Dental technicians and students set teeth and check bites away from the patient. They need a dental articulator: a hinged bench instrument that holds plaster casts of both jaws and moves them as an average jaw moves, with no adjustment to the patient.

It must open, slide forward and to either side, and come back to the home bite by itself. The user must be able to hold it in the home bite, so that it only opens and closes, and to set the bite height without tools. While the upper cast is plastered in, the instrument must support it and show the bite plane, the midline and the front tooth point. Casts come off and go back to the same place; mountings for four casts are supplied and need not fit other makes.

It lives among wet plaster, wax and dust. The maker is a small instrument firm. Tooling must pay back in three years, a workshop hour costs €40, and one person assembles with hand tools, with no filing to fit.

| Need | Target |
|---|---|
| Yearly number | 4,000 |
| Joint centres apart (trade average) | 110 ± 1 mm |
| Joint path to bite plane (trade average) | 30 ± 3° |
| Each joint to front tooth point | 100 to 110 mm |
| Joint travel | 5 mm or more |
| Push to end of travel | 30 N at most |
| Play across each joint path | 0.2 mm at most |
| Front tooth marker off plane or midline | 0.5 mm at most |
| Height for each cast, bite plane to frame | 40 mm or more |
| Opening | 100° or more |
| Stands open, 200 g cast above, none below | on a 5° slope |
| Hand force at the front, closed or pushed fully open | 50 N |
| Mass without casts | 0.8 kg at most |
| Shelf depth | 190 mm |
| Factory cost | €45 at most |

The designer's answer:

### An average jaw on a shelf

The average jaw fixes most of the skeleton. I set the joints' slots 110 mm apart, their home centres 107.5 mm above the bench and the bite plane at 69 mm. With the lower seat at 24 mm and the upper at 115.5 mm, the casts get 45 mm below the plane and 46.5 mm above it. Only the upper member moves, so pushing it back equals the lower jaw going forward. Its joints therefore climb to the rear at 30 degrees, for 6 mm. At the front a pin, 112.5 mm ahead of the hinge axis, rests on a small table and sets the bite height.

The guide slots could sit in the upper member or in the frame. In the upper member, whatever springs and locks the joints would swing with it, and each slotted head would need its own wall beside the upright that carries the shaft. I put the slots in the frame, where upright and slot are one 9 mm post.

The hard load case is the opened member pushed against its stop. The nose is 123 mm from the hinge, and the stop can act only 12.7 mm from it, so 50 N becomes 50 × 123 / 12.7 = about 485 N. The stop is a 6 mm crossbar between the posts' heads, met by two flat bosses 30 mm in from the posts. As a simply supported bar it sees 243 × 30 / 21.2 = about 345 MPa, past ordinary mild steel, so it is 42CrMo4. Its 4 mm spigots, pressed into both posts, take more the stiffer the sockets are, up to 243 × 30 × 67 / 97 / 6.3 = about 800 MPa; the steel's heat treatment must be set for that, and it needs a test.

### Heavy below, light above

Milling base, posts and upper member from solid would take about two hours by my reckoning, or €80 against an aim of €45. Over three years' 12,000 instruments, €10,000 of tooling costs €0.83 each. So the large pieces are die-cast, and only fits, holes and threads are machined.

Base and posts in one casting would save two screws, but force one metal on both. The posts are about 18.5 cm³ each, so zinc there adds 37 × 3.9 = 144 g and takes the 0.68 kg instrument over 0.8 kg. Aluminium throughout takes some 130 g off the base. I estimate the opened instrument's centre of mass, with a 200 g cast and the lower support removed, at 29 mm ahead of the heels. The lighter base would bring that to about 21 mm, or roughly 9 degrees of slope, still above the 5 asked. But with a 300 g cast pushed past the stop I estimate that aluminium would leave only 3 mm before it tips, against 13 mm with zinc. So the base is zinc, and the posts and upper member are A380 aluminium.

Each post fits over a milled key on the base, 18 mm long with 0.03 mm of play at mid-tolerance, and one countersunk M5 screw clamps it. Slot, key groove and crossbar face are milled in one holding, which puts the slots in line without filing. At the limits of tolerance a key can be 0.03 mm too tall for its groove; such a pair must be exchanged. The base's front foot and the two posts make three points on the bench.

### Joints that come home and lock

Two stainless 303 shafts sit in one reamed bore of the upper member. On their thinner ends turn acetal collars, whose necks run in 10 mm slots. Necks that stopped short of the spring plungers would bear about 101 mm apart, not 110. So each neck passes right through its slot and bears only by a 2 mm band, 9.96 mm across, at the slot's mid-plane. The plunger reaches the shaft there through a 6.4 mm window, so it never presses on acetal. I turn the collars from rod, because 0.04 mm fits are closer than I would ask of a mould.

For the return, a single spring at the midline is cheaper. But when one joint slides 6 mm the middle moves only 3 mm, and the spring would be tied to a member that swings right over. I use one spring per joint, in line with the slot. The front screw's head reaches 138 mm ahead of the axis, so the shelf leaves 52 mm behind it; the posts' horns use about 31 mm. Each spring is 0.5 mm stainless wire at about 0.82 N/mm, squeezed 4.5 mm at home and 10.5 mm at full travel. The pair gives 7.3 N and 17 N.

A lock screw bearing on the shaft would also stop it turning. Instead a brass plunger stands between spring and shaft, and the screw's 3 mm point enters a waist in it. It clamps there and stands 0.1 mm from the shoulder, so the plunger cannot retreat further even if it slips. The joint still hinges.

### The front guide and the place of the cast

The same thumbscrew clamps the incisal pin, a ground 303 rod 107 mm long. At 0.5 N m an M5 screw presses with about 500 N; friction of 0.15 on both sides of the pin holds 150 N. The screw bears on a flat, which also squares the pointer that passes through the pin. Ring marks at the nose show when the members are parallel. The pin's tip slides on a moulded acetal table sloping 5 degrees, so a full forward slide of about 7 mm at the tip lifts it 0.6 mm.

The upper cast lies on a 1 mm stainless 304 plate, stiffened by two pressed beads, on a 20 mm column. The stud that holds the column has side play in its hole, so steps in the posts centre the plate's wings to about 0.2 mm a side. A hardened needle marks the front tooth point, held by an O-ring in the pin's cross hole. Its tip stands 26.5 mm behind the pin's axis, and the plate's notch 3 mm behind the tip. With both 5 mm further forward, the tip would be 113 mm from each joint, past the 110 asked.

Mounting plates are die-cast aluminium. A knob pulls each one onto its seat, and two pegs of different size let it return only one way round. One of the spare plates replaces the column for the lower cast.

### Making and putting together

Base, posts and upper member are powder coated with the fits masked. Shafts, pin and pointer are turned and ground; column, crossbar, plungers and knob studs are turned from bar, and thumbscrews from drawn knurled brass rod, then nickel plated. The knobs are glass-filled nylon moulded over their metal. The occlusal plate is laser-cut and pressed. Springs are coiled; set screws, post screws, column screw and O-ring are bought.

Shafts and collars go into the upper member first. One post is leant back on its key and screwed down at 3 N m, and the crossbar is pressed in; the force this asks of hand tools is still to be worked out. The upper member is offered to its slot and the second post closes over bar, shaft and key. A feeler gauge sets 0.05 mm of play at each collar before the shafts are clamped, so no fitting is needed. Each collar is turned by its flange until its window faces the bore in the horn. Plungers, springs, plugs and locks follow, then the table, plates and knobs, and last the pin and pointer.

### Against the brief

- Joint centres: met, 110 mm between the middles of the necks' bands. Path: met, 30 degrees. Travel: met, 6 mm.
- Joint to front tooth point: met. From the slots' mid-planes it is 109 mm, or 107 mm with the pointer pushed in to the plate's notch.
- Push and return: to be tested. The springs ask 17 / cos 30° = 20 N, plus weight and friction; at home their 7.3 N must beat friction.
- Play: met as drawn, 0.04 mm in the slot + 0.04 mm on the journal = 0.08 mm; the fits' tolerances, not set yet, must stay within the other 0.12 mm.
- Marker: in the plane by design; I estimate just under 0.5 mm off the midline at worst, to be tested once the tolerances are set and summed.
- Cast height: met, 45 mm at the lower cast.
- Mountings: four are supplied. Their pegs have 0.05 mm of play a side as drawn; what casting adds must be worked out.
- Wet plaster, wax and dust: to be tested, as the milled slots and the mounting plates are bare aluminium.
- Opening: met, 120 degrees, or about 119 once the stop is painted.
- Standing open: to be tested; I estimate 15 degrees.
- Hand force: the pin's clamp holds 150 N against 55 N; the crossbar, the locks and the necks' narrow bands are to be tested at the open stop. Unlocked, it is not met there, as the member can be pushed past the stop.
- Mass: met, 0.68 kg. Shelf depth: met, 169 mm.
- Yearly number: the die-cast and moulded pieces suit 4,000.
- Cost and tooling payback: not costed; tooling, piece prices and workshop hours must be added up before release. Castings, shared thumbscrews and shared knobs serve it.

Weak spots remain. Unlocked, the member can be pushed past its stop: 50 N there drives the shafts up their slots with 485 × cos 30° = about 420 N, against the springs' 17 N. That stays open: the stop must be moved to push across the slots, or the buyer asked whether locking before opening will do. With a 300 g cast, the column off and heels that ended below the posts' backs, I estimate only 1 mm before it tips. So the heels reach 12 mm further back, which makes that 1 + 12 = 13 mm and still ends short of the horns. The member must be set down by hand, not dropped. A dropped member and the 50 N push have to be tried unlocked too. Forward pulls at a post's head rest on screw friction, up to about 45 N, before the key's play is taken up. Full sideways travel skews the shafts by over 3 degrees and uses up the collars' end play, so that too must be tried, and the play widened if they bind.

design.py (build123d, millimetres) builds the pieces and their assembly, and ends with product, the parts list, where each made piece names the folder of its shop programs. Its other words: bodies: what moves as one, the first standing still; joins: how the copies of a body hold; joints: a tree, each at 0 in the pose drawn; after: joints that move first; holds_by: the pair that keeps a setting, or hand, or load; stops: copies that meet at the end of a range; followers: pushed along until they touch; springs: their two ends; order: each copy with the way it comes from, and how far; show: about six seconds of the product at work; comes_out: pulls right out; carries: the load of its use; yearly: how many are made in a year; spec: the ratings, loads, sizes and flows of such a product; turn: leaves its place by turning; tolerances: datums, sizes and fits that matter, by piece. Part 1 of 2:

FILE: design.py
"""Mean-value dental articulator. The incisal pin is at -x, the hinge at +x, the column on the z axis."""
from functools import cache
from math import cos, radians, sin, tan

from build123d import *


# Jaw geometry
SPAN, HINGE_X, HINGE_Z = 110, 55, 107.5
PATH_ANGLE, TRAVEL, OPENING, SKEW = 30, 6, 120, 3
PLANE_Z = 69  # occlusal plane: the plate's top, the pointer's axis and the posts' notches
PIN_X, PIN_TIP_Z = -57.5, 28.5
DIMPLES, DIMPLE_DEPTH = [(-23.5, 8), (17.5, 6)], 2  # for a mounting plate's pegs: x from its screw, diameter
DRAFT, FIT = 3, 0.04
TAP_DRILL, PITCH = {4: 3.3, 5: 4.2, 6: 5}, {4: 0.7, 5: 0.8, 6: 1}

# Base; outlines are corners with their radius, and plans give the +y half
BASE_TOP, BASE_BOTTOM, BASE_WALL, BASE_EDGE = 24, 17, 3.5, 0.8
BASE_PLAN = [(-60, 7.5, 0), (-30.5, 7.8, 15), (-11.5, 28.7, 24), (40, 28.7, 40), (57.5, 31.5, 0), (57.5, 18, 0), (21, 18, 14)]
BASE_SIDE = [(-70, 0, 0), (-70, BASE_TOP, 0), (39.5, BASE_TOP, 12), (58, 33, 0), (58, 0, 0)]
BASE_KEEL = [(BASE_BOTTOM, 21, 6), (22, 29, 0), (22, 33, 0), (40, 33, 0)]  # the underside: z, y, radius
BASE_POCKET = [(-52, 4, 2), (-28.5, 4.3, 15), (-14, 19, 12), (17.5, 19, 4)]
FOOT = [(BASE_TOP, -60.2, 13.4, 15.6), (0, -61.6, 9.2, 11.2)]  # z, centre x, length, width
PAD_BOTTOM, PAD_TOP, PAD_END, PAD_STOCK = 23, 34.5, 37.5, 0.7
KEY_BOTTOM, KEY_TOP, KEY_ROOT, KEY_PLAY = 23.5, 34, 35.3, 0.03  # each pad ends in a milled key, a push fit in its post's groove
FLANK_BAND = 0.015  # plus or minus, on each flank of key and groove
PAD_PLAN = [(55.5, 17, 1.5), (55.5, PAD_END + PAD_STOCK, 0), (73.5, PAD_END + PAD_STOCK, 0), (73.5, 17, 14)]
PAD_CORES = [(50.5, 24.5, 25, 9, 6), (63.5, 24.2, 32, 10.5, 6)]  # x, y, roof, length, width
WEB_PLAN, WEB_HOLLOW = [(49, 20, 0), (64, 20, 0), (72, 7.5, 2)], [(40, 26, 0), (57, 26, 0), (73, 0, 12)]
WEB_TOP, WEB_RIM_TOP = 26.5, 28.5
SEAT_D, SEAT_Z, BASE_BOSS_Z = 21.6, 22.5, 14.5
EJECTOR_MARKS = [(-3, 18.5), (11, 20.5)]
STEM_X, STEM_D, STEM_LENGTH = -59, 5, 8
FOOT_FRONT, TABLE_SCREW_Z = -67, 19
POST_SCREW_X, POST_SCREW_Z, POST_SCREW_Y, POST_SCREW_HOLE = 64.5, 29, 44.2, 5.3
POST_SCREW_D, POST_SCREW_LENGTH, SUNK_HEAD_D, SUNK_HEAD_H, COUNTERSINK = 5, 16, 9.3, 2.7, 9.6  # ISO 7046; its cone sets the post fore and aft
COUNTERSINK_Y = POST_SCREW_Y - SUNK_HEAD_H + (COUNTERSINK - POST_SCREW_D) / 2

# Posts; u runs up the slot from the shaft, v square to it
POST_T, POST_DRAFT, POST_EDGES = 9, 1.5, (2.8, 1.5)
HEAD_Y, POST_SKETCH_Y = SPAN / 2 - POST_T / 2, 33
POST_CURVE = [(43.5, -5, 0), (35.5, 15, 22), (35.5, 46, 45), (HEAD_Y, 85, 45), (HEAD_Y, 140, 0)]  # inner face: y, z, radius
POST_FRONT = [(60, -4.5, 3.6), (54.7, 19, 20), (55.3, 97.5, 1.2), (45.7, 100.8, 7.5), (45.7, 113.1, 9)]
POST_REAR = [(73, 108, 25), (73, 45, 100), (71, 14, 13), (85, 7, 5), (85.6, -4.5, 3.6)]  # the heel reaches back almost to the horn's tip, against tipping
SOLE_Y, SOLE_EDGE = 42.5, 1.2
HEAD_V, HORN_U, HORN_V = 9.5, 34, 5.2  # laid on its back, the articulator rests on horns and heels
HORN = [(17, HEAD_V, 20), (HORN_U, HORN_V, 3.6), (HORN_U, -HORN_V, 3.6)]
RECESSES = [(64, 63.5, 47, 11), (63.8, 12.5, 15, 9)]  # x, z, length, width
SLOT_W, SLOT_FLARE, RIM_Y, RIM_W = 10, 2, 48.5, 15.6
LOCK_U, LOCK_BOSS_V, LOCK_BOSS_D = 13.8, 11, 8.8
WING_REST, PLANE_NOTCH = (57.8, -48.5, 67.3), (75, -53.7, PLANE_Z)
BAR_X, BAR_Z, BAR_D = 62.7, 95, 6  # the bar ties the posts' heads, and is the opening stop
SPIGOT_D, SPIGOT_GRIP, SPIGOT_LENGTH, SOCKET_DEPTH, BOSS_STOCK = 4, 0.025, 4.5, 6, 0.3  # it is pressed into both posts, up to milled faces
PLUNGER_D, PLUNGER_LENGTH = 5, 13.7
WAIST_D, WAIST_W, WAIST_PLAY = 3.6, 3.4, 0.1  # in centric the lock screw's point enters a waist of the plunger, clamps it there and bars its way
SPRING_D, SPRING_WIRE, SPRING_COILS, SPRING_FREE = 4.7, 0.5, 9, 17.8
PLUG_D, PLUG_LENGTH = 6, 4  # set flush with the horn's tip

# Upper member
UPPER_BOTTOM, UPPER_TOP, UPPER_WALL, UPPER_EDGE = 115.5, 125, 3.5, 2
NOSE_X, ARM_Y, ARM_END, ARM_ROLL, LUG_Z = -68.3, 28.5, 62.5, 10, 97.5
BRIDGE_D, GRUB_Y, GRUB_BOSS_Z = 12, 18.5, 121.5
GRUB_BOSS_PLAN = [(-4.3, 4.3, 4.2), (2.1, 4.3, 4), (4.4, 2.3, 1.3)]  # about the screw; its flat back is the face that meets the crossbar
UPPER_PLAN = [(NOSE_X, 8, 4), (-35.5, 8.4, 12), (-14.5, 29.5, 30), (20, 29.5, 150), (ARM_END + 3, ARM_Y, 0), (ARM_END + 3, GRUB_Y, 0), (22.5, GRUB_Y, 10)]
UPPER_UNDERSIDE = [(-75, UPPER_BOTTOM, 0), (46.5, UPPER_BOTTOM, 16), (48.3, LUG_Z, 1), (ARM_END + 0.3, LUG_Z, 5)]
CROWN_Y = 31
CROWN = [(-75, UPPER_TOP, 11), (PIN_X, UPPER_TOP, 11), (-40, UPPER_TOP, 11), (-22, UPPER_TOP, 9.5), (-5, UPPER_TOP, 8.5),  # level at the pin's marks and under the knob
         (18, 124.5, 8), (42, 124.8, 7.5), (HINGE_X, 124.4, 7.1), (70, 121, 7)]  # x, top, drop at the sides
UPPER_POCKET = [(-40, 3.8, 0), (-33, 4.4, 12), (-17.5, 19, 14), (18, 19, 4)]
UPPER_SCREW_X, KNOB_SEAT_Z, ROD_HOLE_X = -2.5, 125.3, -41.5
PIN_BOSS_Z, PIN_SCREW_Z = 104.5, 117

# Shafts, collars, thumbscrews and knobs
SHAFT_D, JOURNAL_D, SHAFT_Y, SHAFT_TIP_Y = 8, 6, 12, 68.5
COLLAR_D, COLLAR_LENGTH, COLLAR_EDGE = 14, 7, 0.4
SIDE_PLAY = 0.05  # each shaft slides in its bore, and is set to this by feeler gauge and clamped
COLLAR_LAND_D, COLLAR_CONE, NECK_LENGTH = 11.2, 0.15, 11
NECK_RELIEF_D, NECK_BAND, WINDOW_D = 9, 2, 6.4  # the neck bears by a band at the slot's mid-plane; the plunger reaches the shaft through a window there
SHOULDER_Y = RIM_Y - SIDE_PLAY - COLLAR_LENGTH
THUMB_D, THUMB_H, THUMB_DOME, THUMB_SHANK, THUMB_THREAD = 13, 7, 2.2, 14.5, 13
DOG_D, DOG_LENGTH, DOG_EDGE = 3, 1.5, 0.25  # the thumbscrews' point
KNURL_TEETH, KNURL_DEPTH = 36, 0.2
KNOB_D, KNOB_H, KNOB_FLUTES, FLUTE_D = 25.5, 6.3, 18, 4.5
STUD_D, STUD_LENGTH, STUD_THREAD, STUD_HOLE = 5, 17.5, 15.5, 5.3
STUD_HEX, STUD_HEAD, STUD_GROOVE = 8, 4.5, (1.6, 1.1, 6.4)  # the groove's start, width and diameter

# Incisal pin, pointer and table
PIN_D, PIN_LENGTH, PIN_CONE, PIN_TIP_R = 5, 107, 9, 1.1
PIN_BAND_D, PIN_BAND_W = 4.7, 4  # round the cross hole
PIN_MARKS, MARK_W, MARK_DEPTH = [UPPER_TOP - PIN_TIP_Z + k for k in range(3)], 0.5, 0.2
PIN_FLAT_X, PIN_FLAT_Z = -2.1, (81, 95)  # the thumbscrew bears on this flat and so squares the pointer
POINTER_D, POINTER_LENGTH, POINTER_CONE, POINTER_TIP_X = 2, 42.5, 10, -31
POINTER_FIT, POINTER_REACH = 0.02, 2.8  # it slides in the pin's reamed cross hole, as far as the plate's notch
RING_X, RING_BORE, RING_CORD, GROOVE_W = PIN_X - 1, 1.2, 0.5, 0.8  # an O-ring, squeezed by a fifth in that hole, keeps it where it is set
POINTER_BURIED, KNOB_GROOVE_Z, KNOB_GROOVE_D = 2.5, 1.5, 1.4
SMALL_KNOB_D, SMALL_KNOB_H, SMALL_KNOB_FLUTES, SMALL_KNOB_NECK = 14.5, 4.5, 8, 1.2
TABLE_PLAN = [(-9, 7, 3), (7, 16.5, 8), (16.5, 10.5, 6), (15.8, 0, 20)]  # about the pin
TABLE_SLOPE, TABLE_PATH_R, TABLE_RIM_SLOPE, TABLE_WALL = 5, 10, 16, 2.2  # the guidance holds as far as the pin goes; beyond, the rim is steeper
STEM_FLAT, STEM_WEB, STEM_PLAY, STEM_DRAFT = 1.6, 1.8, 0.05, 0.5  # a solid T: the set screw bears on its flat, and so squares the table

# Occlusal plate, column and mounting plate
SHEET = 1
OCCLUSAL_PLAN = [(-28, 0, 0.6), (-31, 3.2, 0.8), (-28, 22.5, 23), (35, 44.3, 5), (59, 43, 1.5), (58, 37.5, 2.5), (16.5, 23.5, 30)]
WING_STEP_Y, WING_STEP_Z = 43.35, PLANE_Z - SHEET - 0.1  # a step in each post's rest takes a wing's tip, and the two centre the plate
BEAD_ENDS, BEAD_W, BEAD_DEPTH = [(17, 29.3), (50, 39.7)], 4, 0.8
SINK_D, SINK_FLOOR_D, SINK_DEPTH, SINK_HOLE = 16.5, 10.5, 2.2, 4.1
COLUMN_D, COLUMN_H = 20, PLANE_Z - SHEET - SINK_DEPTH - SEAT_Z
COLUMN_THREADS = {"foot": (5, 13, 16), "top": (4, 9, 12)}  # size, thread depth, drill depth
MOUNT_PLAN, MOUNT_T, MOUNT_GAP = [(-31.5, 30, 29.5), (25, 30, 15)], 2.5, 2
MOUNT_HUB, MOUNT_RIB, PLASTER_HOLES, PLASTER_RADIUS = 13, 46, 4, 17

SIDES = (-1, 1)
UP, DOWN = (0, 0, 1), (0, 0, -1)
UP_SLOT = Vector(cos(radians(PATH_ANGLE)), 0, sin(radians(PATH_ANGLE)))
OFF_SLOT = Vector(-UP_SLOT.Z, 0, UP_SLOT.X)
ON_FLOOR = (Align.CENTER, Align.CENTER, Align.MIN)
CUT = Mode.SUBTRACT


def slope(degrees):
    return tan(radians(degrees))


def guide(u, v=0, y=0):
    """A point of a post's head, from the hinge axis."""
    return Vector(HINGE_X, y, HINGE_Z) + UP_SLOT * u + OFF_SLOT * v


def place(at, way):
    """Stands a piece's z axis along a direction."""
    return Plane(at, z_dir=way).location


def both_sides(half):
    return half + [(x, -y, r) for x, y, r in half[::-1] if y]


def outline(corners):
    """A face through (x, y, radius) corners."""
    if sum(a[0] * b[1] - a[1] * b[0] for a, b in zip(corners, corners[1:] + corners[:1])) < 0:
        corners = corners[::-1]
    with BuildSketch() as sketch:
        with BuildLine():
            Polyline([c[:2] for c in corners], close=True)
        make_face()
        for x, y, radius in corners:
            if radius:
                fillet(sketch.vertices().sort_by_distance((x, y, 0))[0], radius)
    return sketch.face()


def turned(profile):
    """A solid of revolution about z, from (r, z, radius) corners."""
    with BuildPart() as part:
        with BuildSketch(Plane.XZ):
            add(outline(profile))
        revolve(axis=Axis.Z)
    return part.part


def rim(part, way):
    """The edges round the faces that look one way."""
    edges = [e for f in part.faces() if f.normal_at().dot(Vector(way)) > 0.5 for e in f.edges()]
    return [e for e in edges if edges.count(e) == 1]


def boss(at, way, d, height, taper=DRAFT, mode=Mode.ADD, edge=0):
    """A drafted round boss, or a cored hole."""
    with Locations(place(at, way)):
        add(turned([(0, 0, 0), (d / 2, 0, 0), (d / 2 - height * slope(taper), height, edge), (0, height, 0)]), mode=mode)


def groove(z, width, d):
    """A square groove round the z axis, by its middle and its floor's diameter."""
    add(turned([(r, z + s * width / 2, 0) for r, s in ((d / 2, -1), (d, -1), (d, 1), (d / 2, 1))]), mode=CUT)


def core_out(x, y, roof, length, width):
    """A drafted pocket from below, on each side."""
    with BuildPart() as pocket:
        with BuildSketch():
            RectangleRounded(length + 1, width + 1, width / 2)
        extrude(amount=10, taper=4)
        fillet(pocket.edges().group_by(Axis.Z)[-1], 1)
    return [Pos(x, s * y, roof - 10) * pocket.part for s in SIDES]


def drill(at, along, d, depth, tap=0, tap_depth=0, ream=0, countersink=0):
    """A drilled hole with its point, reamed, tapped or countersunk."""
    with Locations(place(at, along)):
        Cylinder(d / 2, depth, align=ON_FLOOR, mode=CUT)
        if tap or ream:
            Cylinder((tap or ream) / 2, tap_depth or depth - 0.5, align=ON_FLOOR, mode=CUT)
        if countersink:
            Cone(countersink / 2, 0, countersink / 2, align=ON_FLOOR, mode=CUT)
        with Locations((0, 0, depth)):
            Cone(d / 2, 0, 0.3 * d, align=ON_FLOOR, mode=CUT)


def drilled(at, along, d, depth, **more):
    return dict(at=tuple(at), along=tuple(along), d=d, depth=depth, **more)


def tapped(at, along, size, tap_depth, depth):
    return drilled(at, along, TAP_DRILL[size], depth, tap=size, tap_depth=tap_depth)


def reamed(at, along, d, depth, **more):
    return drilled(at, along, round(d - 0.2, 2), depth, ream=d, **more)


BASE_HOLES = [
    drilled((0, 0, SEAT_Z), DOWN, STUD_HOLE, 10),
    drilled((STEM_X, 0, BASE_TOP), DOWN, STEM_D, STEM_LENGTH + 0.5),
    tapped((FOOT_FRONT, 0, TABLE_SCREW_Z), (1, 0, 0), 4, 8, 9.2),
    *[tapped((POST_SCREW_X, s * PAD_END, POST_SCREW_Z), (0, -s, 0), POST_SCREW_D, 12.2, 13.5) for s in SIDES],
]
UPPER_HOLES = [
    reamed((HINGE_X, -ARM_Y - 0.5, HINGE_Z), (0, 1, 0), SHAFT_D, 2 * ARM_Y + 2.5),
    reamed((PIN_X, 0, UPPER_TOP + 0.5), DOWN, PIN_D, UPPER_TOP - PIN_BOSS_Z + 2.5),
    drilled((UPPER_SCREW_X, 0, KNOB_SEAT_Z), DOWN, STUD_HOLE, 12),
    tapped((NOSE_X, 0, PIN_SCREW_Z), (1, 0, 0), 5, 11.2, 12.5),
    tapped((ROD_HOLE_X, 0, UPPER_TOP + 0.5), DOWN, 4, 11.5, 13.5),  # for the optional support rod
    *[tapped((HINGE_X, s * GRUB_Y, GRUB_BOSS_Z), DOWN, 4, 12, 14) for s in SIDES],
]
PIN_HOLE = reamed((-PIN_D / 2, 0, PLANE_Z - PIN_TIP_Z), (1, 0, 0), POINTER_D, PIN_D + 1.5, countersink=2.9)
MOUNT_HOLE = tapped((0, 0, 0), DOWN, 5, 9.2, 10.5)  # blind, so that no plaster reaches the thread


def post_holes(side):
    """The lock screw's thread, the spring bore with the plug's thread, and the post screw's seat; side is the sign of y."""
    tip, top = guide(HORN_U, 0, side * SPAN / 2), guide(LOCK_U, LOCK_BOSS_V, side * SPAN / 2)
    return [tapped(top, -OFF_SLOT, 5, 8.1, 10), reamed(tip, -UP_SLOT, PLUNGER_D, HORN_U - TRAVEL - 2), tapped(tip, -UP_SLOT, PLUG_D, PLUG_LENGTH + 1.5, PLUG_LENGTH + 3),
            drilled((POST_SCREW_X, side * COUNTERSINK_Y, POST_SCREW_Z), (0, -side, 0), POST_SCREW_HOLE, 7, countersink=COUNTERSINK)]


@cache
def base_casting():
    roof, seat_floor = BASE_TOP - BASE_WALL, SEAT_Z - BASE_WALL
    with BuildPart() as pocket:
        with BuildSketch(Plane.XY.offset(BASE_BOTTOM)):
            add(outline(both_sides(BASE_POCKET)))
        extrude(amount=roof - BASE_BOTTOM, taper=6)
        fillet(pocket.edges().group_by(Axis.Z)[-1], 1)
    with BuildPart() as web:  # with a raised rear rim
        with BuildSketch(Plane.XY.offset(PAD_BOTTOM)):
            add(outline(both_sides(WEB_PLAN)))
        extrude(amount=WEB_RIM_TOP - PAD_BOTTOM, taper=DRAFT)
        with BuildSketch(Plane.XY.offset(WEB_RIM_TOP)):
            add(outline(both_sides(WEB_HOLLOW)))
        extrude(amount=WEB_TOP - WEB_RIM_TOP, taper=50, mode=CUT)
        fillet(web.faces().sort_by(Axis.X)[0].edges().sort_by(Axis.Z)[-1], BASE_EDGE)
    with BuildPart() as pad:  # keys into a post
        with BuildSketch(Plane.XY.offset(PAD_BOTTOM)):
            add(outline(PAD_PLAN))
        extrude(amount=PAD_TOP - PAD_BOTTOM, taper=2)
        fillet(pad.edges().group_by(Axis.Z)[-1].sort_by(Axis.Y)[:-1], BASE_EDGE)
    with BuildPart() as base:
        # plate and ramps, drafted up and down from the parting
        with BuildSketch(Plane.XY.offset(PAD_BOTTOM)):
            add(outline(both_sides(BASE_PLAN)))
        extrude(amount=12, taper=DRAFT)
        with BuildSketch(Plane.XZ):
            add(outline(BASE_SIDE))
        extrude(amount=40, both=True, mode=Mode.INTERSECT)
        fillet(ShapeList(rim(base.part, UP)).sort_by(Axis.X)[1:-2], BASE_EDGE)
        extrude(base.faces().sort_by(Axis.Z)[0], amount=7, taper=4)
        with BuildSketch(Plane.YZ):
            add(outline([(y, z, r) for z, y, r in both_sides(BASE_KEEL)]))
        extrude(amount=80, both=True, mode=Mode.INTERSECT)
        add(pocket.part, mode=CUT)
        # front foot, cored from both ends
        for z, x, length, width in FOOT:
            with BuildSketch(Plane.XY.offset(z)), Locations((x, 0)):
                RectangleRounded(length, width, 2.4)
        loft()
        fillet(base.edges().group_by(Axis.Z)[0], 1)
        boss((FOOT[1][1], 0, 0), UP, 4.8, 11, mode=CUT)
        boss((STEM_X, 0, BASE_TOP), DOWN, STEM_D - 0.5, STEM_LENGTH + 0.5, mode=CUT)
        add(web.part)
        fillet(base.edges(Select.NEW).filter_by(lambda e: e.center().Z > PAD_BOTTOM + 0.1), 0.6)
        add([pad.part, pad.part.mirror(Plane.XZ)])
        for sizes in PAD_CORES:
            add(core_out(*sizes), mode=CUT)
        # screw boss, column seat, dimples and ejector marks
        add(turned([(0, SEAT_Z, 0), (15, SEAT_Z, 0), (15, roof, 0), (13, roof, 1), (12, seat_floor, 1), (6.7, seat_floor, 1), (6.4, BASE_BOSS_Z, 0), (0, BASE_BOSS_Z, 0)]))
        boss((0, 0, BASE_TOP), DOWN, SEAT_D, BASE_TOP - SEAT_Z, 8, CUT, 0.5)
        boss((0, 0, BASE_BOSS_Z), UP, STUD_HOLE - 0.4, SEAT_Z - BASE_BOSS_Z, mode=CUT)
        for x, d in DIMPLES:
            boss((x, 0, BASE_TOP), DOWN, d, DIMPLE_DEPTH, 45, CUT, 1.5 * (d > 6))
        for x, y in EJECTOR_MARKS:
            for s in SIDES:
                boss((x, s * y, BASE_TOP), DOWN, 9, 0.2, 60, CUT)
    return base.part


def make_base():
    with BuildPart() as base:
        add(base_casting())
        with BuildSketch(Plane.YZ):  # the keys' ends and flanks are milled
            Rectangle(2 * KEY_ROOT, 100)
            with Locations((0, (KEY_BOTTOM + KEY_TOP) / 2)):
                Rectangle(2 * PAD_END, KEY_TOP - KEY_BOTTOM - KEY_PLAY)
        extrude(amount=100, both=True, mode=Mode.INTERSECT)
        for hole in BASE_HOLES:
            drill(**hole)
    return base.part


def post_band(inner, outer):
    """The post seen from the front, between two distances from its inner face."""
    return outline([(-y - inner, z, r) for y, z, r in POST_CURVE] + [(-y - outer, z, r) for y, z, r in POST_CURVE[::-1]])


def slot_face(y, width):
    """The condylar slot's outline on the post at -y."""
    with BuildSketch(Plane(guide(TRAVEL / 2, 0, -y), x_dir=UP_SLOT, z_dir=(0, -1, 0))) as sketch:
        SlotCenterToCenter(TRAVEL - FIT, width)
    return sketch.sketch

@cache
def post_casting():
    """The post at -y."""
    with BuildPart() as recess:
        with BuildSketch(Plane.XZ.offset(POST_SKETCH_Y)):
            for x, z, length, width in RECESSES:
                with Locations((x, z)):
                    SlotOverall(length, width, rotation=90)
        extrude(amount=25, taper=4)
        with BuildSketch(Plane.YZ):
            add(post_band(-10, POST_T / 2))
        extrude(amount=100, mode=Mode.INTERSECT)
        fillet(rim(recess.part, (0, -1, 0)), 2)
    with BuildPart() as post:
        with BuildSketch(Plane.XZ.offset(POST_SKETCH_Y)):
            add(outline(POST_FRONT + [(guide(u, v).X, guide(u, v).Z, r) for u, v, r in HORN] + POST_REAR))
            offset(amount=13 * slope(POST_DRAFT))  # true to size at the foot
        extrude(amount=30, taper=POST_DRAFT)
        with BuildSketch(Plane.YZ):
            add(post_band(0, POST_T))
        extrude(amount=100, mode=Mode.INTERSECT)
        fillet(rim(post.part, (0, -1, 0)), POST_EDGES[0])
        fillet(rim(post.part, (0, 1, 0)), POST_EDGES[1])
        split(bisect_by=Plane((0, -SOLE_Y, 0), z_dir=(0, slope(POST_DRAFT), 1)))  # the sole is flat right to the heel
        fillet(post.faces().sort_by(Axis.Z)[0].edges(), SOLE_EDGE)
        add(recess.part, mode=CUT)
        # rim that the collar bears on, and the slot with its flared mouth and its stock
        extrude(slot_face(RIM_Y + 3, RIM_W), amount=-3, taper=10)
        fillet(post.faces(Select.LAST).sort_by(Axis.Y)[-1].edges(), 0.7)
        extrude(slot_face(HEAD_Y + POST_T, SLOT_W + 1.2), amount=-SLOT_FLARE, taper=28, mode=CUT)
        extrude(slot_face(RIM_Y, SLOT_W - 0.6), amount=POST_T + 1, taper=DRAFT, mode=CUT)
        # bosses for lock screw and crossbar, and the rest for the occlusal plate's wing
        boss(guide(LOCK_U, LOCK_BOSS_V - 5, -SPAN / 2), OFF_SLOT, LOCK_BOSS_D, 5, edge=0.9)
        boss((BAR_X, -RIM_Y - 3, BAR_Z), (0, 1, 0), 9.5, 3 + BOSS_STOCK, 10, edge=0.6)
        fillet(post.edges(Select.NEW), 0.6)
        boss((BAR_X, BOSS_STOCK - RIM_Y, BAR_Z), (0, -1, 0), SPIGOT_D - 0.6, SOCKET_DEPTH + BOSS_STOCK, mode=CUT)
        with BuildSketch(Plane(WING_REST, x_dir=UP, z_dir=(0, 1, 0))):
            SlotOverall(7, 4.3)
        extrude(amount=8, taper=2)
        fillet(post.faces(Select.LAST).sort_by(Axis.Y)[-1].edges(), 0.8)
        # notch that marks the occlusal plane, and the screw's counterbore
        boss(PLANE_NOTCH, (-1, 0, 0), 3, 13, 4, CUT)
        boss((POST_SCREW_X, -COUNTERSINK_Y - 2, POST_SCREW_Z), (0, 1, 0), COUNTERSINK + 0.3, 2, mode=CUT)
    return post.part


@cache
def make_right_post():
    with BuildPart() as post:
        add(post_casting())
        extrude(slot_face(RIM_Y, SLOT_W), amount=POST_T + 3, mode=CUT)
        # groove for the base's key, step for the wing, and face for the crossbar, milled in one holding with the slot
        for y, bottom, top in ((PAD_END, KEY_BOTTOM, KEY_TOP), (WING_STEP_Y, WING_STEP_Z, WING_STEP_Z + 8)):
            with Locations((POST_SCREW_X, 0, bottom)):
                Box(40, 2 * y, top - bottom, align=ON_FLOOR, mode=CUT)
        boss((BAR_X, -RIM_Y, BAR_Z), (0, 1, 0), 10, 1, 0, CUT)
        for hole in [reamed((BAR_X, -RIM_Y, BAR_Z), (0, -1, 0), SPIGOT_D, SOCKET_DEPTH), *post_holes(-1)]:
            drill(**hole)
    return post.part


def make_left_post():
    return make_right_post().mirror(Plane.XZ)


def crown(below=0):
    """All that lies under the upper member's arched top."""
    with BuildPart() as part:
        for x, top, drop in CROWN:
            with BuildSketch(Plane.YZ.offset(x)):
                with BuildLine():
                    edge = top - drop - below
                    ThreePointArc((-CROWN_Y, edge), (0, top - below), (CROWN_Y, edge))
                    Polyline((CROWN_Y, edge), (CROWN_Y, 90), (-CROWN_Y, 90), (-CROWN_Y, edge))
                make_face()
        loft()
    return part.part


@cache
def upper_casting():
    with BuildPart() as pocket:  # round a cross rib and the bosses
        with BuildSketch(Plane.XY.offset(UPPER_BOTTOM)):
            add(outline(both_sides(UPPER_POCKET)))
        extrude(amount=8, taper=5)
        add(crown(UPPER_WALL), mode=Mode.INTERSECT)
        with BuildSketch(Plane.XY.offset(UPPER_TOP - 2)), Locations((UPPER_SCREW_X, 0)):
            Rectangle(4.2, 2 * CROWN_Y)
        extrude(amount=-8, taper=5, mode=CUT)
        for x, d in ((UPPER_SCREW_X, 13), (ROD_HOLE_X, 12), *[(UPPER_SCREW_X + x, d + 4) for x, d in DIMPLES]):
            boss((x, 0, UPPER_TOP - 2), DOWN, d, 8, 5, CUT)
        fillet(rim(pocket.part, UP), 0.8)
    with BuildPart() as back:  # the crown, rolled over behind the shafts
        add(crown())
        split(bisect_by=Plane((ARM_END, 0, HINGE_Z), z_dir=(1, 0, slope(DRAFT))), keep=Keep.BOTTOM)
        fillet(back.faces().sort_by(Axis.X)[-1].edges().sort_by(Axis.Z)[-1], ARM_ROLL)
        split(bisect_by=Plane((ARM_END, 0, HINGE_Z), z_dir=(1, 0, -slope(DRAFT))), keep=Keep.BOTTOM)
    with BuildPart() as grub_boss:
        with BuildSketch():
            add(outline(both_sides(GRUB_BOSS_PLAN)))
        extrude(amount=GRUB_BOSS_Z - HINGE_Z)
        draft(grub_boss.faces().sort_by(Axis.Z)[1:-1], Plane.XY, 2)
        fillet(grub_boss.edges().group_by(Axis.Z)[-1], 0.6)
    with BuildPart() as upper:
        # plate, arms and lugs, drafted up and down from the shafts' axis
        with BuildSketch(Plane.XY.offset(HINGE_Z)):
            add(outline(both_sides(UPPER_PLAN)))
        extrude(amount=20, taper=DRAFT)
        mirror(about=Plane.XY.offset(HINGE_Z))
        add(back.part, mode=Mode.INTERSECT)
        top = upper.faces().sort_by(Axis.Z)[-1].edges().filter_by(lambda e: e.bounding_box().min.X < HINGE_X - ARM_ROLL)
        heels = upper.edges().filter_by(lambda e: e.center().X > ARM_END - 2 and e.center().Z < HINGE_Z - 2 and e.bounding_box().size.Z > 2)
        fillet(top + heels, UPPER_EDGE)
        with BuildSketch(Plane.XZ):
            add(outline(UPPER_UNDERSIDE + [(ARM_END + 1, 130, 0), (-75, 130, 0)]))
        extrude(amount=40, both=True, mode=Mode.INTERSECT)
        add(pocket.part, mode=CUT)
        # bridge and set screw bosses
        with Locations((HINGE_X, 0, HINGE_Z)):
            Cylinder(BRIDGE_D / 2, GRUB_Y + ARM_Y, rotation=(90, 0, 90))
        fillet(upper.edges(Select.NEW), 0.8)
        with Locations([(HINGE_X, s * GRUB_Y, HINGE_Z) for s in SIDES]):
            add(grub_boss.part)
        # pin boss, cored from both ends, and the swelling round its thumbscrew
        boss((PIN_X, 0, UPPER_BOTTOM + 1), DOWN, 12.6, UPPER_BOTTOM + 1 - PIN_BOSS_Z, 9, edge=1)
        fillet(upper.edges(Select.NEW), 1)
        boss((PIN_X, 0, PIN_SCREW_Z), (-1, 0, 0), 10.5, PIN_X - NOSE_X - 0.2, edge=0.8)
        boss((PIN_X, 0, PIN_BOSS_Z), UP, PIN_D - 0.5, 10, 2, CUT)
        boss((PIN_X, 0, UPPER_TOP + 0.5), DOWN, PIN_D - 0.5, UPPER_TOP - PIN_BOSS_Z - 9.5, 2, CUT)
        # knob seat, screw hole and dimples
        boss((UPPER_SCREW_X, 0, UPPER_TOP - 1), UP, 14, KNOB_SEAT_Z - UPPER_TOP + 1, 30)
        boss((UPPER_SCREW_X, 0, UPPER_BOTTOM), UP, STUD_HOLE - 0.4, KNOB_SEAT_Z - UPPER_BOTTOM, mode=CUT)
        for x, d in DIMPLES:
            boss((UPPER_SCREW_X + x, 0, UPPER_BOTTOM), UP, d, DIMPLE_DEPTH, 45, CUT)
    return upper.part


def make_upper_member():
    with BuildPart() as upper:
        add(upper_casting())
        for hole in UPPER_HOLES:
            drill(**hole)
    return upper.part


def make_crossbar():
    with BuildPart() as bar:
        Cylinder((SPIGOT_D + SPIGOT_GRIP) / 2, 2 * (RIM_Y + SPIGOT_LENGTH))
        chamfer(bar.edges().filter_by(GeomType.CIRCLE), 0.4)
        Cylinder(BAR_D / 2, 2 * RIM_Y)
    return bar.part


def make_shaft():
    with BuildPart() as shaft:
        Cylinder((SHAFT_D - FIT) / 2, SHOULDER_Y - SHAFT_Y, align=ON_FLOOR)
        Cylinder((JOURNAL_D - FIT) / 2, SHAFT_TIP_Y - SHAFT_Y, align=ON_FLOOR)
        chamfer(shaft.edges().sort_by(Axis.Z)[0], 0.5)
        fillet(shaft.edges().sort_by(Axis.Z)[-1], 1.6)
    return shaft.part


def make_collar():
    """A turned and reamed bush. The neck runs in the slot and the land on the rim; outside the land the flange is coned, so that the shafts can skew."""
    bore, neck, flange, end = JOURNAL_D / 2, (SLOT_W - FIT) / 2, COLLAR_D / 2, COLLAR_LENGTH + NECK_LENGTH
    relief, middle, half = NECK_RELIEF_D / 2, SPAN / 2 - SHOULDER_Y, NECK_BAND / 2
    with BuildPart() as collar:
        with BuildSketch(Plane.XZ):
            add(outline([(bore, 0, 0), (flange - COLLAR_EDGE, 0, 0), (flange, COLLAR_EDGE, 0), (flange, COLLAR_LENGTH - COLLAR_CONE, 0), (COLLAR_LAND_D / 2, COLLAR_LENGTH, 0),
                         (relief, COLLAR_LENGTH, 0), (relief, middle - half, 0), (neck, middle - half, 0.2), (neck, middle + half, 0.2), (relief, middle + half, 0),
                         (relief, end, COLLAR_EDGE), (bore, end, 0)]))
        revolve(axis=Axis.Z)
        drill((SLOT_W / 2, 0, middle), (-1, 0, 0), WINDOW_D, 3)
    return collar.part


def plunger_blank():
    with BuildPart() as plunger:
        Cylinder((PLUNGER_D - FIT) / 2, PLUNGER_LENGTH, align=ON_FLOOR)
        fillet(plunger.edges().sort_by(Axis.Z)[0], 1.8)
    return plunger.part


def make_plunger():
    with BuildPart() as plunger:
        add(plunger_blank())
        groove(WAIST_Z + WAIST_W / 2, WAIST_W, WAIST_D)
    return plunger.part


def make_spring():
    with BuildPart() as spring:
        Cylinder(SPRING_D / 2, PLUG_U - SPRING_U, align=ON_FLOOR)
        Hole(SPRING_D / 2 - SPRING_WIRE)
    return spring.part


def thumbscrew_blank():
    """M5, with its tip on the origin."""
    r, dog, top = THUMB_D / 2 + 0.05, DOG_D / 2, THUMB_SHANK + THUMB_H
    with BuildPart() as screw:
        with BuildSketch(Plane.XZ):
            with BuildLine():
                Polyline((0, top + THUMB_DOME), (0, 0), (dog - DOG_EDGE, 0), (dog, DOG_EDGE), (dog, DOG_LENGTH), (2.5, DOG_LENGTH + 2.5 - dog),
                         (2.5, THUMB_SHANK), (r - 0.5, THUMB_SHANK), (r, THUMB_SHANK + 0.5), (r, top))
                TangentArc((0, top + THUMB_DOME), (r, top), tangent=(1, 0))
            make_face()
        revolve(axis=Axis.Z)
    return screw.part


def knurl():
    """The corners of the straight knurl, crest and root in turn."""
    return [Vector(THUMB_D / 2 - KNURL_DEPTH * (k % 2), 0).rotate(Axis.Z, (k + 0.5) * 180 / KNURL_TEETH) for k in range(2 * KNURL_TEETH)]


def make_thumbscrew():
    with BuildPart() as screw:
        add(thumbscrew_blank())
        with BuildSketch():
            Polygon(knurl(), align=None)
        extrude(amount=30, both=True, mode=Mode.INTERSECT)
    return screw.part


def make_incisal_pin():
    r = (PIN_D - FIT) / 2
    with BuildPart() as pin:
        with BuildSketch(Plane.XZ):
            add(outline([(0, 0, 0), (PIN_TIP_R, 0, 0.4), (r, PIN_CONE, 0), (r, PIN_LENGTH, 0.8), (0, PIN_LENGTH, 0)]))
            with Locations([(r - MARK_DEPTH, z) for z in PIN_MARKS]):
                Rectangle(1, MARK_W, align=Align.MIN, mode=CUT)
        revolve(axis=Axis.Z)
        groove(PLANE_Z - PIN_TIP_Z, PIN_BAND_W, PIN_BAND_D)
        drill(**PIN_HOLE)
        with Locations((PIN_FLAT_X, 0, PIN_FLAT_Z[0])):
            Box(1, PIN_D, PIN_FLAT_Z[1] - PIN_FLAT_Z[0], align=(Align.MAX, Align.CENTER, Align.MIN), mode=CUT)
    return pin.part


def make_pointer():
    """One groove keys the knob, the other holds the O-ring."""
    r = (POINTER_D - POINTER_FIT) / 2
    with BuildPart() as pointer:
        add(turned([(0, 0, 0), (r, 0, 0), (r, POINTER_LENGTH - POINTER_CONE, 0), (0.15, POINTER_LENGTH, 0), (0, POINTER_LENGTH, 0)]))
        groove(KNOB_GROOVE_Z, GROOVE_W, KNOB_GROOVE_D)
        groove(RING_X - POINTER_X, GROOVE_W, RING_BORE)
    return pointer.part


def knob(d, height, flutes, flute_depth, hub_d, recess_d, insert, neck=0):
    """A fluted knob on z = 0, cored from below and moulded over its insert."""
    lean, inside, roof, well = height * slope(1.5), d / 2 - flute_depth - 1.7, height - 2.6, recess_d / 2
    coring = [(hub_d / 2, 0, 0), (hub_d / 2 + 0.12, roof, 0.7), (inside - 0.12, roof, 0.7), (inside, 0, 0)]
    recess = [(well, height, 0), (well - 0.2, height - 0.9, 0.4), (well - 0.8, height - 0.9, 0), (well - 1.8, height - 0.4, 1), (0, height - 0.4, 0)]
    with BuildPart() as part:
        add(turned([(0, -neck, 0), (hub_d / 2 - 0.6, -neck, 0), *coring, (d / 2, 0, 0), (d / 2 - lean, height, 0.8), *recess]))
        with PolarLocations(d / 2 + FLUTE_D / 2 - flute_depth, flutes, 180 / flutes):
            Cone(FLUTE_D / 2, FLUTE_D / 2 + lean, height, align=ON_FLOOR, mode=CUT)
        add(insert, mode=CUT)
    return part.part


def pointer_knob_insert():
    return Pos(0, 0, POINTER_BURIED) * Rot(180, 0, 0) * make_pointer()


def make_plate_knob():
    return knob(KNOB_D, KNOB_H, KNOB_FLUTES, flute_depth=0.6, hub_d=12.6, recess_d=8.6, insert=make_knob_stud())


def make_pointer_knob():
    return knob(SMALL_KNOB_D, SMALL_KNOB_H, SMALL_KNOB_FLUTES, flute_depth=0.9, hub_d=5.4, recess_d=8, insert=pointer_knob_insert(), neck=SMALL_KNOB_NECK)


def table_block(inset):
    """The table's drafted outline up to its dish, both set in by a wall."""
    floor, flat = PIN_TIP_Z - BASE_TOP - inset, 0.8
    knee = floor + (TABLE_PATH_R - flat) * slope(TABLE_SLOPE)
    with BuildPart() as block:
        with BuildSketch():
            add(outline(both_sides(TABLE_PLAN)))
            if inset:
                offset(amount=-inset)
        extrude(amount=10)
        draft(block.faces().sort_by(Axis.Z)[1:-1], Plane.XY, 2)
        add(turned([(0, floor, 0), (flat, floor, 0), (TABLE_PATH_R, knee, 30), (TABLE_PATH_R + 20, knee + 20 * slope(TABLE_RIM_SLOPE), 0), (TABLE_PATH_R + 20, 15, 0), (0, 15, 0)]), mode=CUT)
        fillet(rim(block.part, UP), 0.7)
    return block.part


def make_incisal_table():
    """Built about the pin's axis, with its underside on z = 0."""
    with BuildPart() as table:
        add(table_block(0))
        add(table_block(TABLE_WALL), mode=CUT)
        with BuildSketch(Plane((STEM_X - PIN_X, 0, 0))) as stem:
            Rectangle(STEM_FLAT, STEM_D, align=(Align.MAX, Align.CENTER))
            Rectangle(STEM_D, STEM_WEB, align=(Align.MIN, Align.CENTER))
            Circle((STEM_D - STEM_PLAY) / 2, mode=Mode.INTERSECT)
        extrude(stem.sketch, amount=3.2)
        extrude(stem.sketch, amount=-STEM_LENGTH, taper=STEM_DRAFT)
    return table.part


def occlusal_form(below):
    """The sunken centre and both beads, at the sheet's top (0) or its underside (SHEET)."""
    (x0, y0), (x1, y1) = BEAD_ENDS
    radius, floor, out = (BEAD_W**2 / 4 + BEAD_DEPTH**2) / (2 * BEAD_DEPTH), -SINK_DEPTH - below, below / 3
    with BuildPart() as form:
        add(turned([(0, 4, 0), (0, floor, 0), (SINK_FLOOR_D / 2 + out, floor, 2 + below), (SINK_D / 2 + out, -below, 3 - below), (12, -below, 0), (12, 4, 0)]))
        for s in SIDES:
            start, end = Vector(x0, s * y0, radius - BEAD_DEPTH), Vector(x1, s * y1, radius - BEAD_DEPTH)
            with BuildSketch(Plane((start + end) / 2, x_dir=end - start, z_dir=UP)):
                SlotCenterToCenter((end - start).length, 2 * (radius + below))
                split(bisect_by=Plane.XZ)
            revolve(axis=Axis(start, end - start))
    return form.part


def make_occlusal_plate():
    """Built with its top on z = 0."""
    with BuildPart() as plate:
        with Locations((0, 0, -SHEET)):
            Box(200, 200, SHEET, align=ON_FLOOR)
        add(occlusal_form(SHEET))
        split(bisect_by=Plane.XY, keep=Keep.BOTTOM)
        add(occlusal_form(0), mode=CUT)
        with BuildSketch():
            add(outline(both_sides(OCCLUSAL_PLAN)))
            Circle(SINK_HOLE / 2, mode=CUT)
        extrude(amount=10, both=True, mode=Mode.INTERSECT)
    return plate.part


def make_column():
    with BuildPart() as column:
        Cylinder(COLUMN_D / 2, COLUMN_H, align=ON_FLOOR)
        chamfer(column.edges().filter_by(GeomType.CIRCLE), 0.5)
        drill(**tapped((0, 0, 0), UP, *COLUMN_THREADS["foot"]))
        drill(**tapped((0, 0, COLUMN_H), DOWN, *COLUMN_THREADS["top"]))
    return column.part

@cache
def mounting_plate_casting():
    """Built with the faces that meet the member on z = 0."""
    with BuildPart() as plate:
        with BuildSketch(Plane.XY.offset(-MOUNT_GAP)):
            add(outline(both_sides(MOUNT_PLAN)))
        extrude(amount=-MOUNT_T, taper=DRAFT)
        fillet(plate.edges().group_by(Axis.Z)[0], 0.6)
        # hub, bearing rib and pegs
        boss((0, 0, -MOUNT_GAP), UP, 13, MOUNT_GAP, 10)
        boss((0, 0, -MOUNT_GAP), DOWN, 11, MOUNT_HUB - MOUNT_GAP, edge=2)
        with BuildSketch(Plane.XY.offset(-MOUNT_GAP)):
            SlotOverall(MOUNT_RIB, 3.5, rotation=90)
        extrude(amount=MOUNT_GAP, taper=10)
        for x, d in DIMPLES:
            boss((x, 0, -MOUNT_GAP), UP, d + 1.2, MOUNT_GAP, 5)
            boss((x, 0, 0), UP, d - 0.1, DIMPLE_DEPTH - 0.4, 45)
        for face in plate.faces().sort_by(SortBy.AREA)[-2:]:
            fillet([edge for wire in face.inner_wires() for edge in wire.edges()], 0.8)
        boss((0, 0, 0), DOWN, TAP_DRILL[5] - 0.4, MOUNT_HOLE["depth"], mode=CUT)
        # the plaster keys into holes that widen toward the member
        with Locations((0, 0, -MOUNT_GAP - MOUNT_T)), PolarLocations(PLASTER_RADIUS, PLASTER_HOLES, 45):
            Cone(3, 4, MOUNT_T, align=ON_FLOOR, mode=CUT)
    return plate.part


def make_mounting_plate():
    with BuildPart() as plate:
        add(mounting_plate_casting())
        drill(**MOUNT_HOLE)
    return plate.part


def screw(d, length, head=(), socket=0):
    """A standard screw: its shank below z = 0, the corners of a round head, and a hexagon socket."""
    top = head[-1][1] if head else 0
    with BuildPart() as part:
        add(turned([(0, -length, 0), (0.38 * d, -length, 0), (d / 2, 0.12 * d - length, 0), (d / 2, 0, 0), *head, (0, top, 0)]))
        if socket:
            with BuildSketch(Plane.XY.offset(top)):
                RegularPolygon(socket / 2, 6, major_radius=False)
            extrude(amount=-1.5, mode=CUT)
    return part.part


def make_spring_plug():
    with BuildPart() as plug:
        add(screw(PLUG_D, PLUG_LENGTH, socket=3))
        chamfer(plug.faces().sort_by(Axis.Z)[-1].outer_wire().edges(), 0.6)
    return plug.part


def make_knob_stud():
    """The hexagon and its groove key the knob; its own face bears on the member, so no plastic is clamped."""
    start, width, d = STUD_GROOVE
    with BuildPart() as stud:
        add(screw(STUD_D, STUD_LENGTH))
        with BuildSketch():
            RegularPolygon(STUD_HEX / 2, 6, major_radius=False)
        extrude(amount=STUD_HEAD)
        with BuildSketch(Plane.XY.offset(start)):
            Circle(STUD_HEX)
            Circle(d / 2, mode=CUT)
        extrude(amount=width, mode=CUT)
    return stud.part


def make_post_screw():
    """Countersunk, with the top of its head on z = 0."""
    r = SUNK_HEAD_D / 2
    with BuildPart() as recess:
        Cone(0.9, 2.6, 2.6, align=(Align.CENTER, Align.CENTER, Align.MAX))
        with BuildSketch():
            for turn in (-45, 45):
                Rectangle(6, 1.1, turn)
        extrude(amount=-3, mode=Mode.INTERSECT)
    with BuildPart() as sunk:
        with Locations((0, 0, -SUNK_HEAD_H)):
            add(screw(POST_SCREW_D, POST_SCREW_LENGTH - SUNK_HEAD_H, [(r, r - POST_SCREW_D / 2, 0), (r, SUNK_HEAD_H, 0.3)]))
        add(recess.part, mode=CUT)
    return sunk.part


PLUNGER_U = (JOURNAL_D - FIT) / 2
WAIST_Z = LOCK_U - DOG_D / 2 - WAIST_PLAY - PLUNGER_U
SPRING_U, PLUG_U = PLUNGER_U + PLUNGER_LENGTH, HORN_U - PLUG_LENGTH
STEM_FLAT_X = STEM_X - STEM_FLAT + (BASE_TOP - TABLE_SCREW_Z) * slope(STEM_DRAFT)
POINTER_X = POINTER_TIP_X - POINTER_LENGTH

if __name__ == "__main__":
    shaft, collar, plunger, spring, thumbscrew = make_shaft(), make_collar(), make_plunger(), make_spring(), make_thumbscrew()
    plate_knob, stud, post_screw = make_plate_knob(), make_knob_stud(), make_post_screw()
    plug, shaft_screw, table_screw = make_spring_plug(), screw(4, 6, socket=2), screw(4, 4, socket=2)
    column_screw = screw(4, 8, [(3.8, 0, 0), (3.8, 0.4, 0), (2.3, 2.2, 2)], 2.5)
    knob_places = [Location((0, 0, BASE_BOSS_Z), (180, 0, 0)), Location((UPPER_SCREW_X, 0, KNOB_SEAT_Z))]
    assembly = Compound(children=[
        Location() * make_base(),  # Base-1
        Location() * make_right_post(),  # Right post-1
        Location() * make_left_post(),  # Left post-1
        *[place((POST_SCREW_X, s * POST_SCREW_Y, POST_SCREW_Z), (0, s, 0)) * post_screw for s in SIDES],  # Post screw
        place((BAR_X, 0, BAR_Z), (0, 1, 0)) * make_crossbar(),  # Crossbar-1
        Location() * make_upper_member(),  # Upper member-1
        *[place((HINGE_X, s * SHAFT_Y, HINGE_Z), (0, s, 0)) * shaft for s in SIDES],  # Shaft
        *[Location((HINGE_X, s * GRUB_Y, HINGE_Z + (SHAFT_D - FIT) / 2 + 6)) * shaft_screw for s in SIDES],  # Shaft screw
        *[Plane((HINGE_X, s * SHOULDER_Y, HINGE_Z), x_dir=UP_SLOT, z_dir=(0, s, 0)).location * collar for s in SIDES],  # Collar
        *[place(guide(PLUNGER_U, 0, s * SPAN / 2), UP_SLOT) * plunger for s in SIDES],  # Plunger
        *[place(guide(SPRING_U, 0, s * SPAN / 2), UP_SLOT) * spring for s in SIDES],  # Spring
        *[place(guide(HORN_U, 0, s * SPAN / 2), UP_SLOT) * plug for s in SIDES],  # Spring plug
        *[place(guide(LOCK_U, WAIST_D / 2, s * SPAN / 2), OFF_SLOT) * thumbscrew for s in SIDES],  # Thumbscrew
        Location((PIN_X, 0, PIN_TIP_Z)) * make_incisal_pin(),  # Incisal pin-1
        place((PIN_X + PIN_FLAT_X, 0, PIN_SCREW_Z), (-1, 0, 0)) * thumbscrew,  # Thumbscrew-3
        place((POINTER_X, 0, PLANE_Z), (1, 0, 0)) * make_pointer(),  # Pointer-1
        place((POINTER_X + POINTER_BURIED, 0, PLANE_Z), (-1, 0, 0)) * make_pointer_knob(),  # Pointer knob-1
        place((RING_X, 0, PLANE_Z), (1, 0, 0)) * Torus((RING_BORE + RING_CORD) / 2, RING_CORD / 2),  # Pointer ring-1
        Location((PIN_X, 0, BASE_TOP)) * make_incisal_table(),  # Incisal table-1
        place((STEM_FLAT_X - 4, 0, TABLE_SCREW_Z), (-1, 0, 0)) * table_screw,  # Table screw-1
        Location((0, 0, SEAT_Z)) * make_column(),  # Column-1
        Location((0, 0, PLANE_Z)) * make_occlusal_plate(),  # Occlusal plate-1
        Location((0, 0, SEAT_Z + COLUMN_H + SHEET)) * column_screw,  # Column screw-1
        Location((UPPER_SCREW_X, 0, UPPER_BOTTOM)) * make_mounting_plate(),  # Mounting plate-1
        *[at * plate_knob for at in knob_places],  # Plate knob
        *[at * stud for at in knob_places],  # Knob stud
    ])

RED = "#c8200f paint"
CONDYLES = [(1, -SPAN / 2), (2, SPAN / 2)]
HAND = 50  # newtons
LOOSE = 540  # a turn and a half lifts a lock screw clear of its plunger
UNLOCKED = {"lock 1": LOOSE, "lock 2": LOOSE}
PIN_LIFT = PIN_BOSS_Z - PLANE_Z - POINTER_D / 2


def threads(holes):
    return [{"male": False, "d": h["tap"], "pitch": PITCH[h["tap"]], "from": h["at"], "to": Vector(h["at"]) + Vector(h["along"]) * h["tap_depth"]} for h in holes if "tap" in h]


def flanks(sides, play=0):
    """The bands on both flanks of a key or groove."""
    return {"features": [{"at": [POST_SCREW_X, s * (PAD_END - 1), z], "place": FLANK_BAND} for s in sides for z in (KEY_BOTTOM + play / 2, KEY_TOP - play / 2)]}


def made(name, material, finish, **more):
    return {name: {"folder": name.lower().replace(" ", "_"), "material": material, "finish": finish, **more}}


product = {
    "name": "Mean-value dental articulator",
    "yearly": 4000,
    "pieces": {
        **made("Base", "zinc", RED),  # its weight keeps the opened articulator upright with the column off
        **made("Right post", "aluminium A380", RED, threads=threads(post_holes(-1))),
        **made("Left post", "aluminium A380", RED, threads=threads(post_holes(1))),
        **made("Upper member", "aluminium A380", RED, threads=threads(UPPER_HOLES)),
        **made("Crossbar", "alloy steel 42CrMo4", RED),
        **made("Shaft", "stainless steel 303", "stainless steel"),
        **made("Collar", "acetal (POM)", "black plastic"),
        **made("Plunger", "brass C360", "brass"),
        **made("Spring", "stainless spring steel 301", "stainless steel"),
        **made("Thumbscrew", "brass C360", "nickel", threads=[{"male": True, "d": 5, "pitch": PITCH[5], "from": [0, 0, DOG_LENGTH], "to": [0, 0, THUMB_THREAD]}]),
        **made("Incisal pin", "stainless steel 303", "stainless steel"),
        **made("Pointer", "stainless steel 420", "stainless steel"),
        **made("Pointer knob", "PA6-GF30", "black plastic"),
        **made("Plate knob", "PA6-GF30", "black plastic"),
        **made("Knob stud", "stainless steel 303", "stainless steel",
               threads=[{"male": True, "d": STUD_D, "pitch": PITCH[STUD_D], "from": [0, 0, -STUD_LENGTH], "to": [0, 0, STUD_THREAD - STUD_LENGTH]}]),
        **made("Incisal table", "acetal (POM)", "white plastic"),
        **made("Column", "stainless steel 303", "stainless steel"),
        **made("Occlusal plate", "stainless steel 304", "stainless steel"),
        **made("Mounting plate", "aluminium A380", "aluminium"),  # three more are packed with it, and one of them takes the column's place for the lower cast
        "Post screw": {"bought": "ISO7046 M5x16 countersunk screw, cross recess", "material": "steel", "finish": RED, "grams": 2.7,  # 3 N m, with the post leant back on its key; seat, key and groove are bare of paint
                       "threads": [{"male": True, "d": POST_SCREW_D, "pitch": PITCH[POST_SCREW_D], "from": [0, 0, -SUNK_HEAD_H], "to": [0, 0, -POST_SCREW_LENGTH]}]},
        "Pointer ring": {"bought": "ORING 1.2x0.5", "material": "rubber NBR", "finish": "black rubber"},
        "Shaft screw": {"bought": "ISO4026 M4x6", "finish": "stainless steel"},
        "Spring plug": {"bought": "ISO4026 M6x4", "finish": "stainless steel"},
        "Table screw": {"bought": "ISO4026 M4x4", "finish": "stainless steel"},
        "Column screw": {"bought": "ISO7380 M4x8", "finish": "stainless steel"},
    },
    "tolerances": {"Base": flanks(SIDES, KEY_PLAY), "Right post": flanks([-1]), "Left post": flanks([1])},
    "bodies": {
        "frame": ["Base-1"],
        "collars": ["Collar-1", "Collar-2"],  # each floats on its own journal, so the end play is SIDE_PLAY
        "upper": ["Upper member-1", "Shaft-1", "Shaft-2", "Shaft screw-1", "Shaft screw-2", "Mounting plate-1", "Plate knob-2", "Knob stud-2"],
        "pin": ["Incisal pin-1"],
        "pointer": ["Pointer-1", "Pointer knob-1", "Pointer ring-1"],
        "pin screw": ["Thumbscrew-3"],
        **{f"lock {k}": [f"Thumbscrew-{k}"] for k in (1, 2)},
        **{f"plunger {k}": [f"Plunger-{k}"] for k in (1, 2)},
    },
    "joins": [
        *[[f"Spring plug-{k}", post, "glue"] for k, post in ((1, "Right post-1"), (2, "Left post-1"))],  # thread-locking compound, which a key breaks
        *[["Crossbar-1", post, "press"] for post in ("Right post-1", "Left post-1")],
        ["Pointer knob-1", "Pointer-1", "overmould"],
        *[[f"Plate knob-{k}", f"Knob stud-{k}", "overmould"] for k in (1, 2)],
    ],
    "joints": [
        # Each collar runs in its own slot and springs back. Here slide is their mean travel, and turn the swing to either side
        {"name": "condyle", "type": "turn-slide", "on": "frame", "moves": "collars", "at": guide(0), "axis": UP_SLOT, "about": -OFF_SLOT,
         "range": {"slide": [0, TRAVEL], "turn": [-SKEW, SKEW]}, "after": {**UNLOCKED, "condyle.slide": TRAVEL / 2}, "holds_by": "hand"},
        # The pin stops it at 0. It closes further as the collars climb, or with the pin raised until the plates meet
        {"name": "open", "type": "hinge", "on": "collars", "moves": "upper", "at": guide(0), "axis": [0, 1, 0], "range": [-2, OPENING], "holds_by": "hand"},
        {"name": "pin height", "type": "slide", "on": "upper", "moves": "pin", "at": [PIN_X, 0, PIN_SCREW_Z], "axis": [0, 0, -1], "range": [-PIN_LIFT, 32], "comes_out": True,
         "after": {"pin screw": LOOSE, "open": OPENING}, "holds_by": ["Thumbscrew-3", "Incisal pin-1"]},
        {"name": "pointer", "type": "turn-slide", "on": "pin", "moves": "pointer", "at": [PIN_X, 0, PLANE_Z], "axis": [-1, 0, 0],
         "range": {"slide": [-POINTER_REACH, POINTER_TIP_X - PIN_X + PIN_D], "turn": [-180, 180]}, "comes_out": True, "holds_by": ["Pointer ring-1", "Incisal pin-1"]},
        {"name": "pin screw", "type": "screw", "on": "upper", "moves": "pin screw", "at": [NOSE_X, 0, PIN_SCREW_Z], "axis": [-1, 0, 0], "pitch": PITCH[5], "range": [0, 8 * LOOSE], "comes_out": True},
        *[{"name": f"lock {k}", "type": "screw", "on": "frame", "moves": f"lock {k}", "at": guide(LOCK_U, 0, y), "axis": OFF_SLOT, "pitch": PITCH[5], "range": [0, 8 * LOOSE], "comes_out": True}
          for k, y in CONDYLES],
        *[{"name": f"plunger {k}", "type": "slide", "on": "frame", "moves": f"plunger {k}", "at": guide(LOCK_U, 0, y), "axis": UP_SLOT, "range": [0, TRAVEL],
           "after": UNLOCKED, "holds_by": [f"Thumbscrew-{k}", f"Plunger-{k}"]} for k, y in CONDYLES],
    ],
    "stops": [
        {"joint": "open", "at": 0, "between": ["Incisal pin-1", "Incisal table-1"]},
        {"joint": "open", "at": OPENING, "between": ["Upper member-1", "Crossbar-1"]},  # unlocked, the springs hold it there with a cast on, and a push takes it further
        *[{"joint": "condyle.slide", "at": at, "between": ["Collar-1", "Right post-1"]} for at in (0, TRAVEL)],
        {"joint": "pointer.slide", "at": -POINTER_REACH, "between": ["Pointer-1", "Occlusal plate-1"]},
        {"joint": "pin height", "at": -PIN_LIFT, "between": ["Pointer-1", "Upper member-1"]},
    ],
    "followers": [{"joint": "open", "between": ["Incisal pin-1", "Incisal table-1"], "toward": -1},
                  *[{"joint": f"plunger {k}", "between": [f"Plunger-{k}", f"Shaft-{k}"], "toward": -1} for k in (1, 2)]],
    "springs": [{"copy": f"Spring-{k}", "from": [f"plunger {k}", guide(SPRING_U, 0, y)], "to": ["frame", guide(PLUG_U, 0, y)]} for k, y in CONDYLES],
    "carries": [{"on": ["Mounting plate-1"], "newtons": 2}, {"on": ["Occlusal plate-1"], "newtons": 2}],  # a plaster cast each
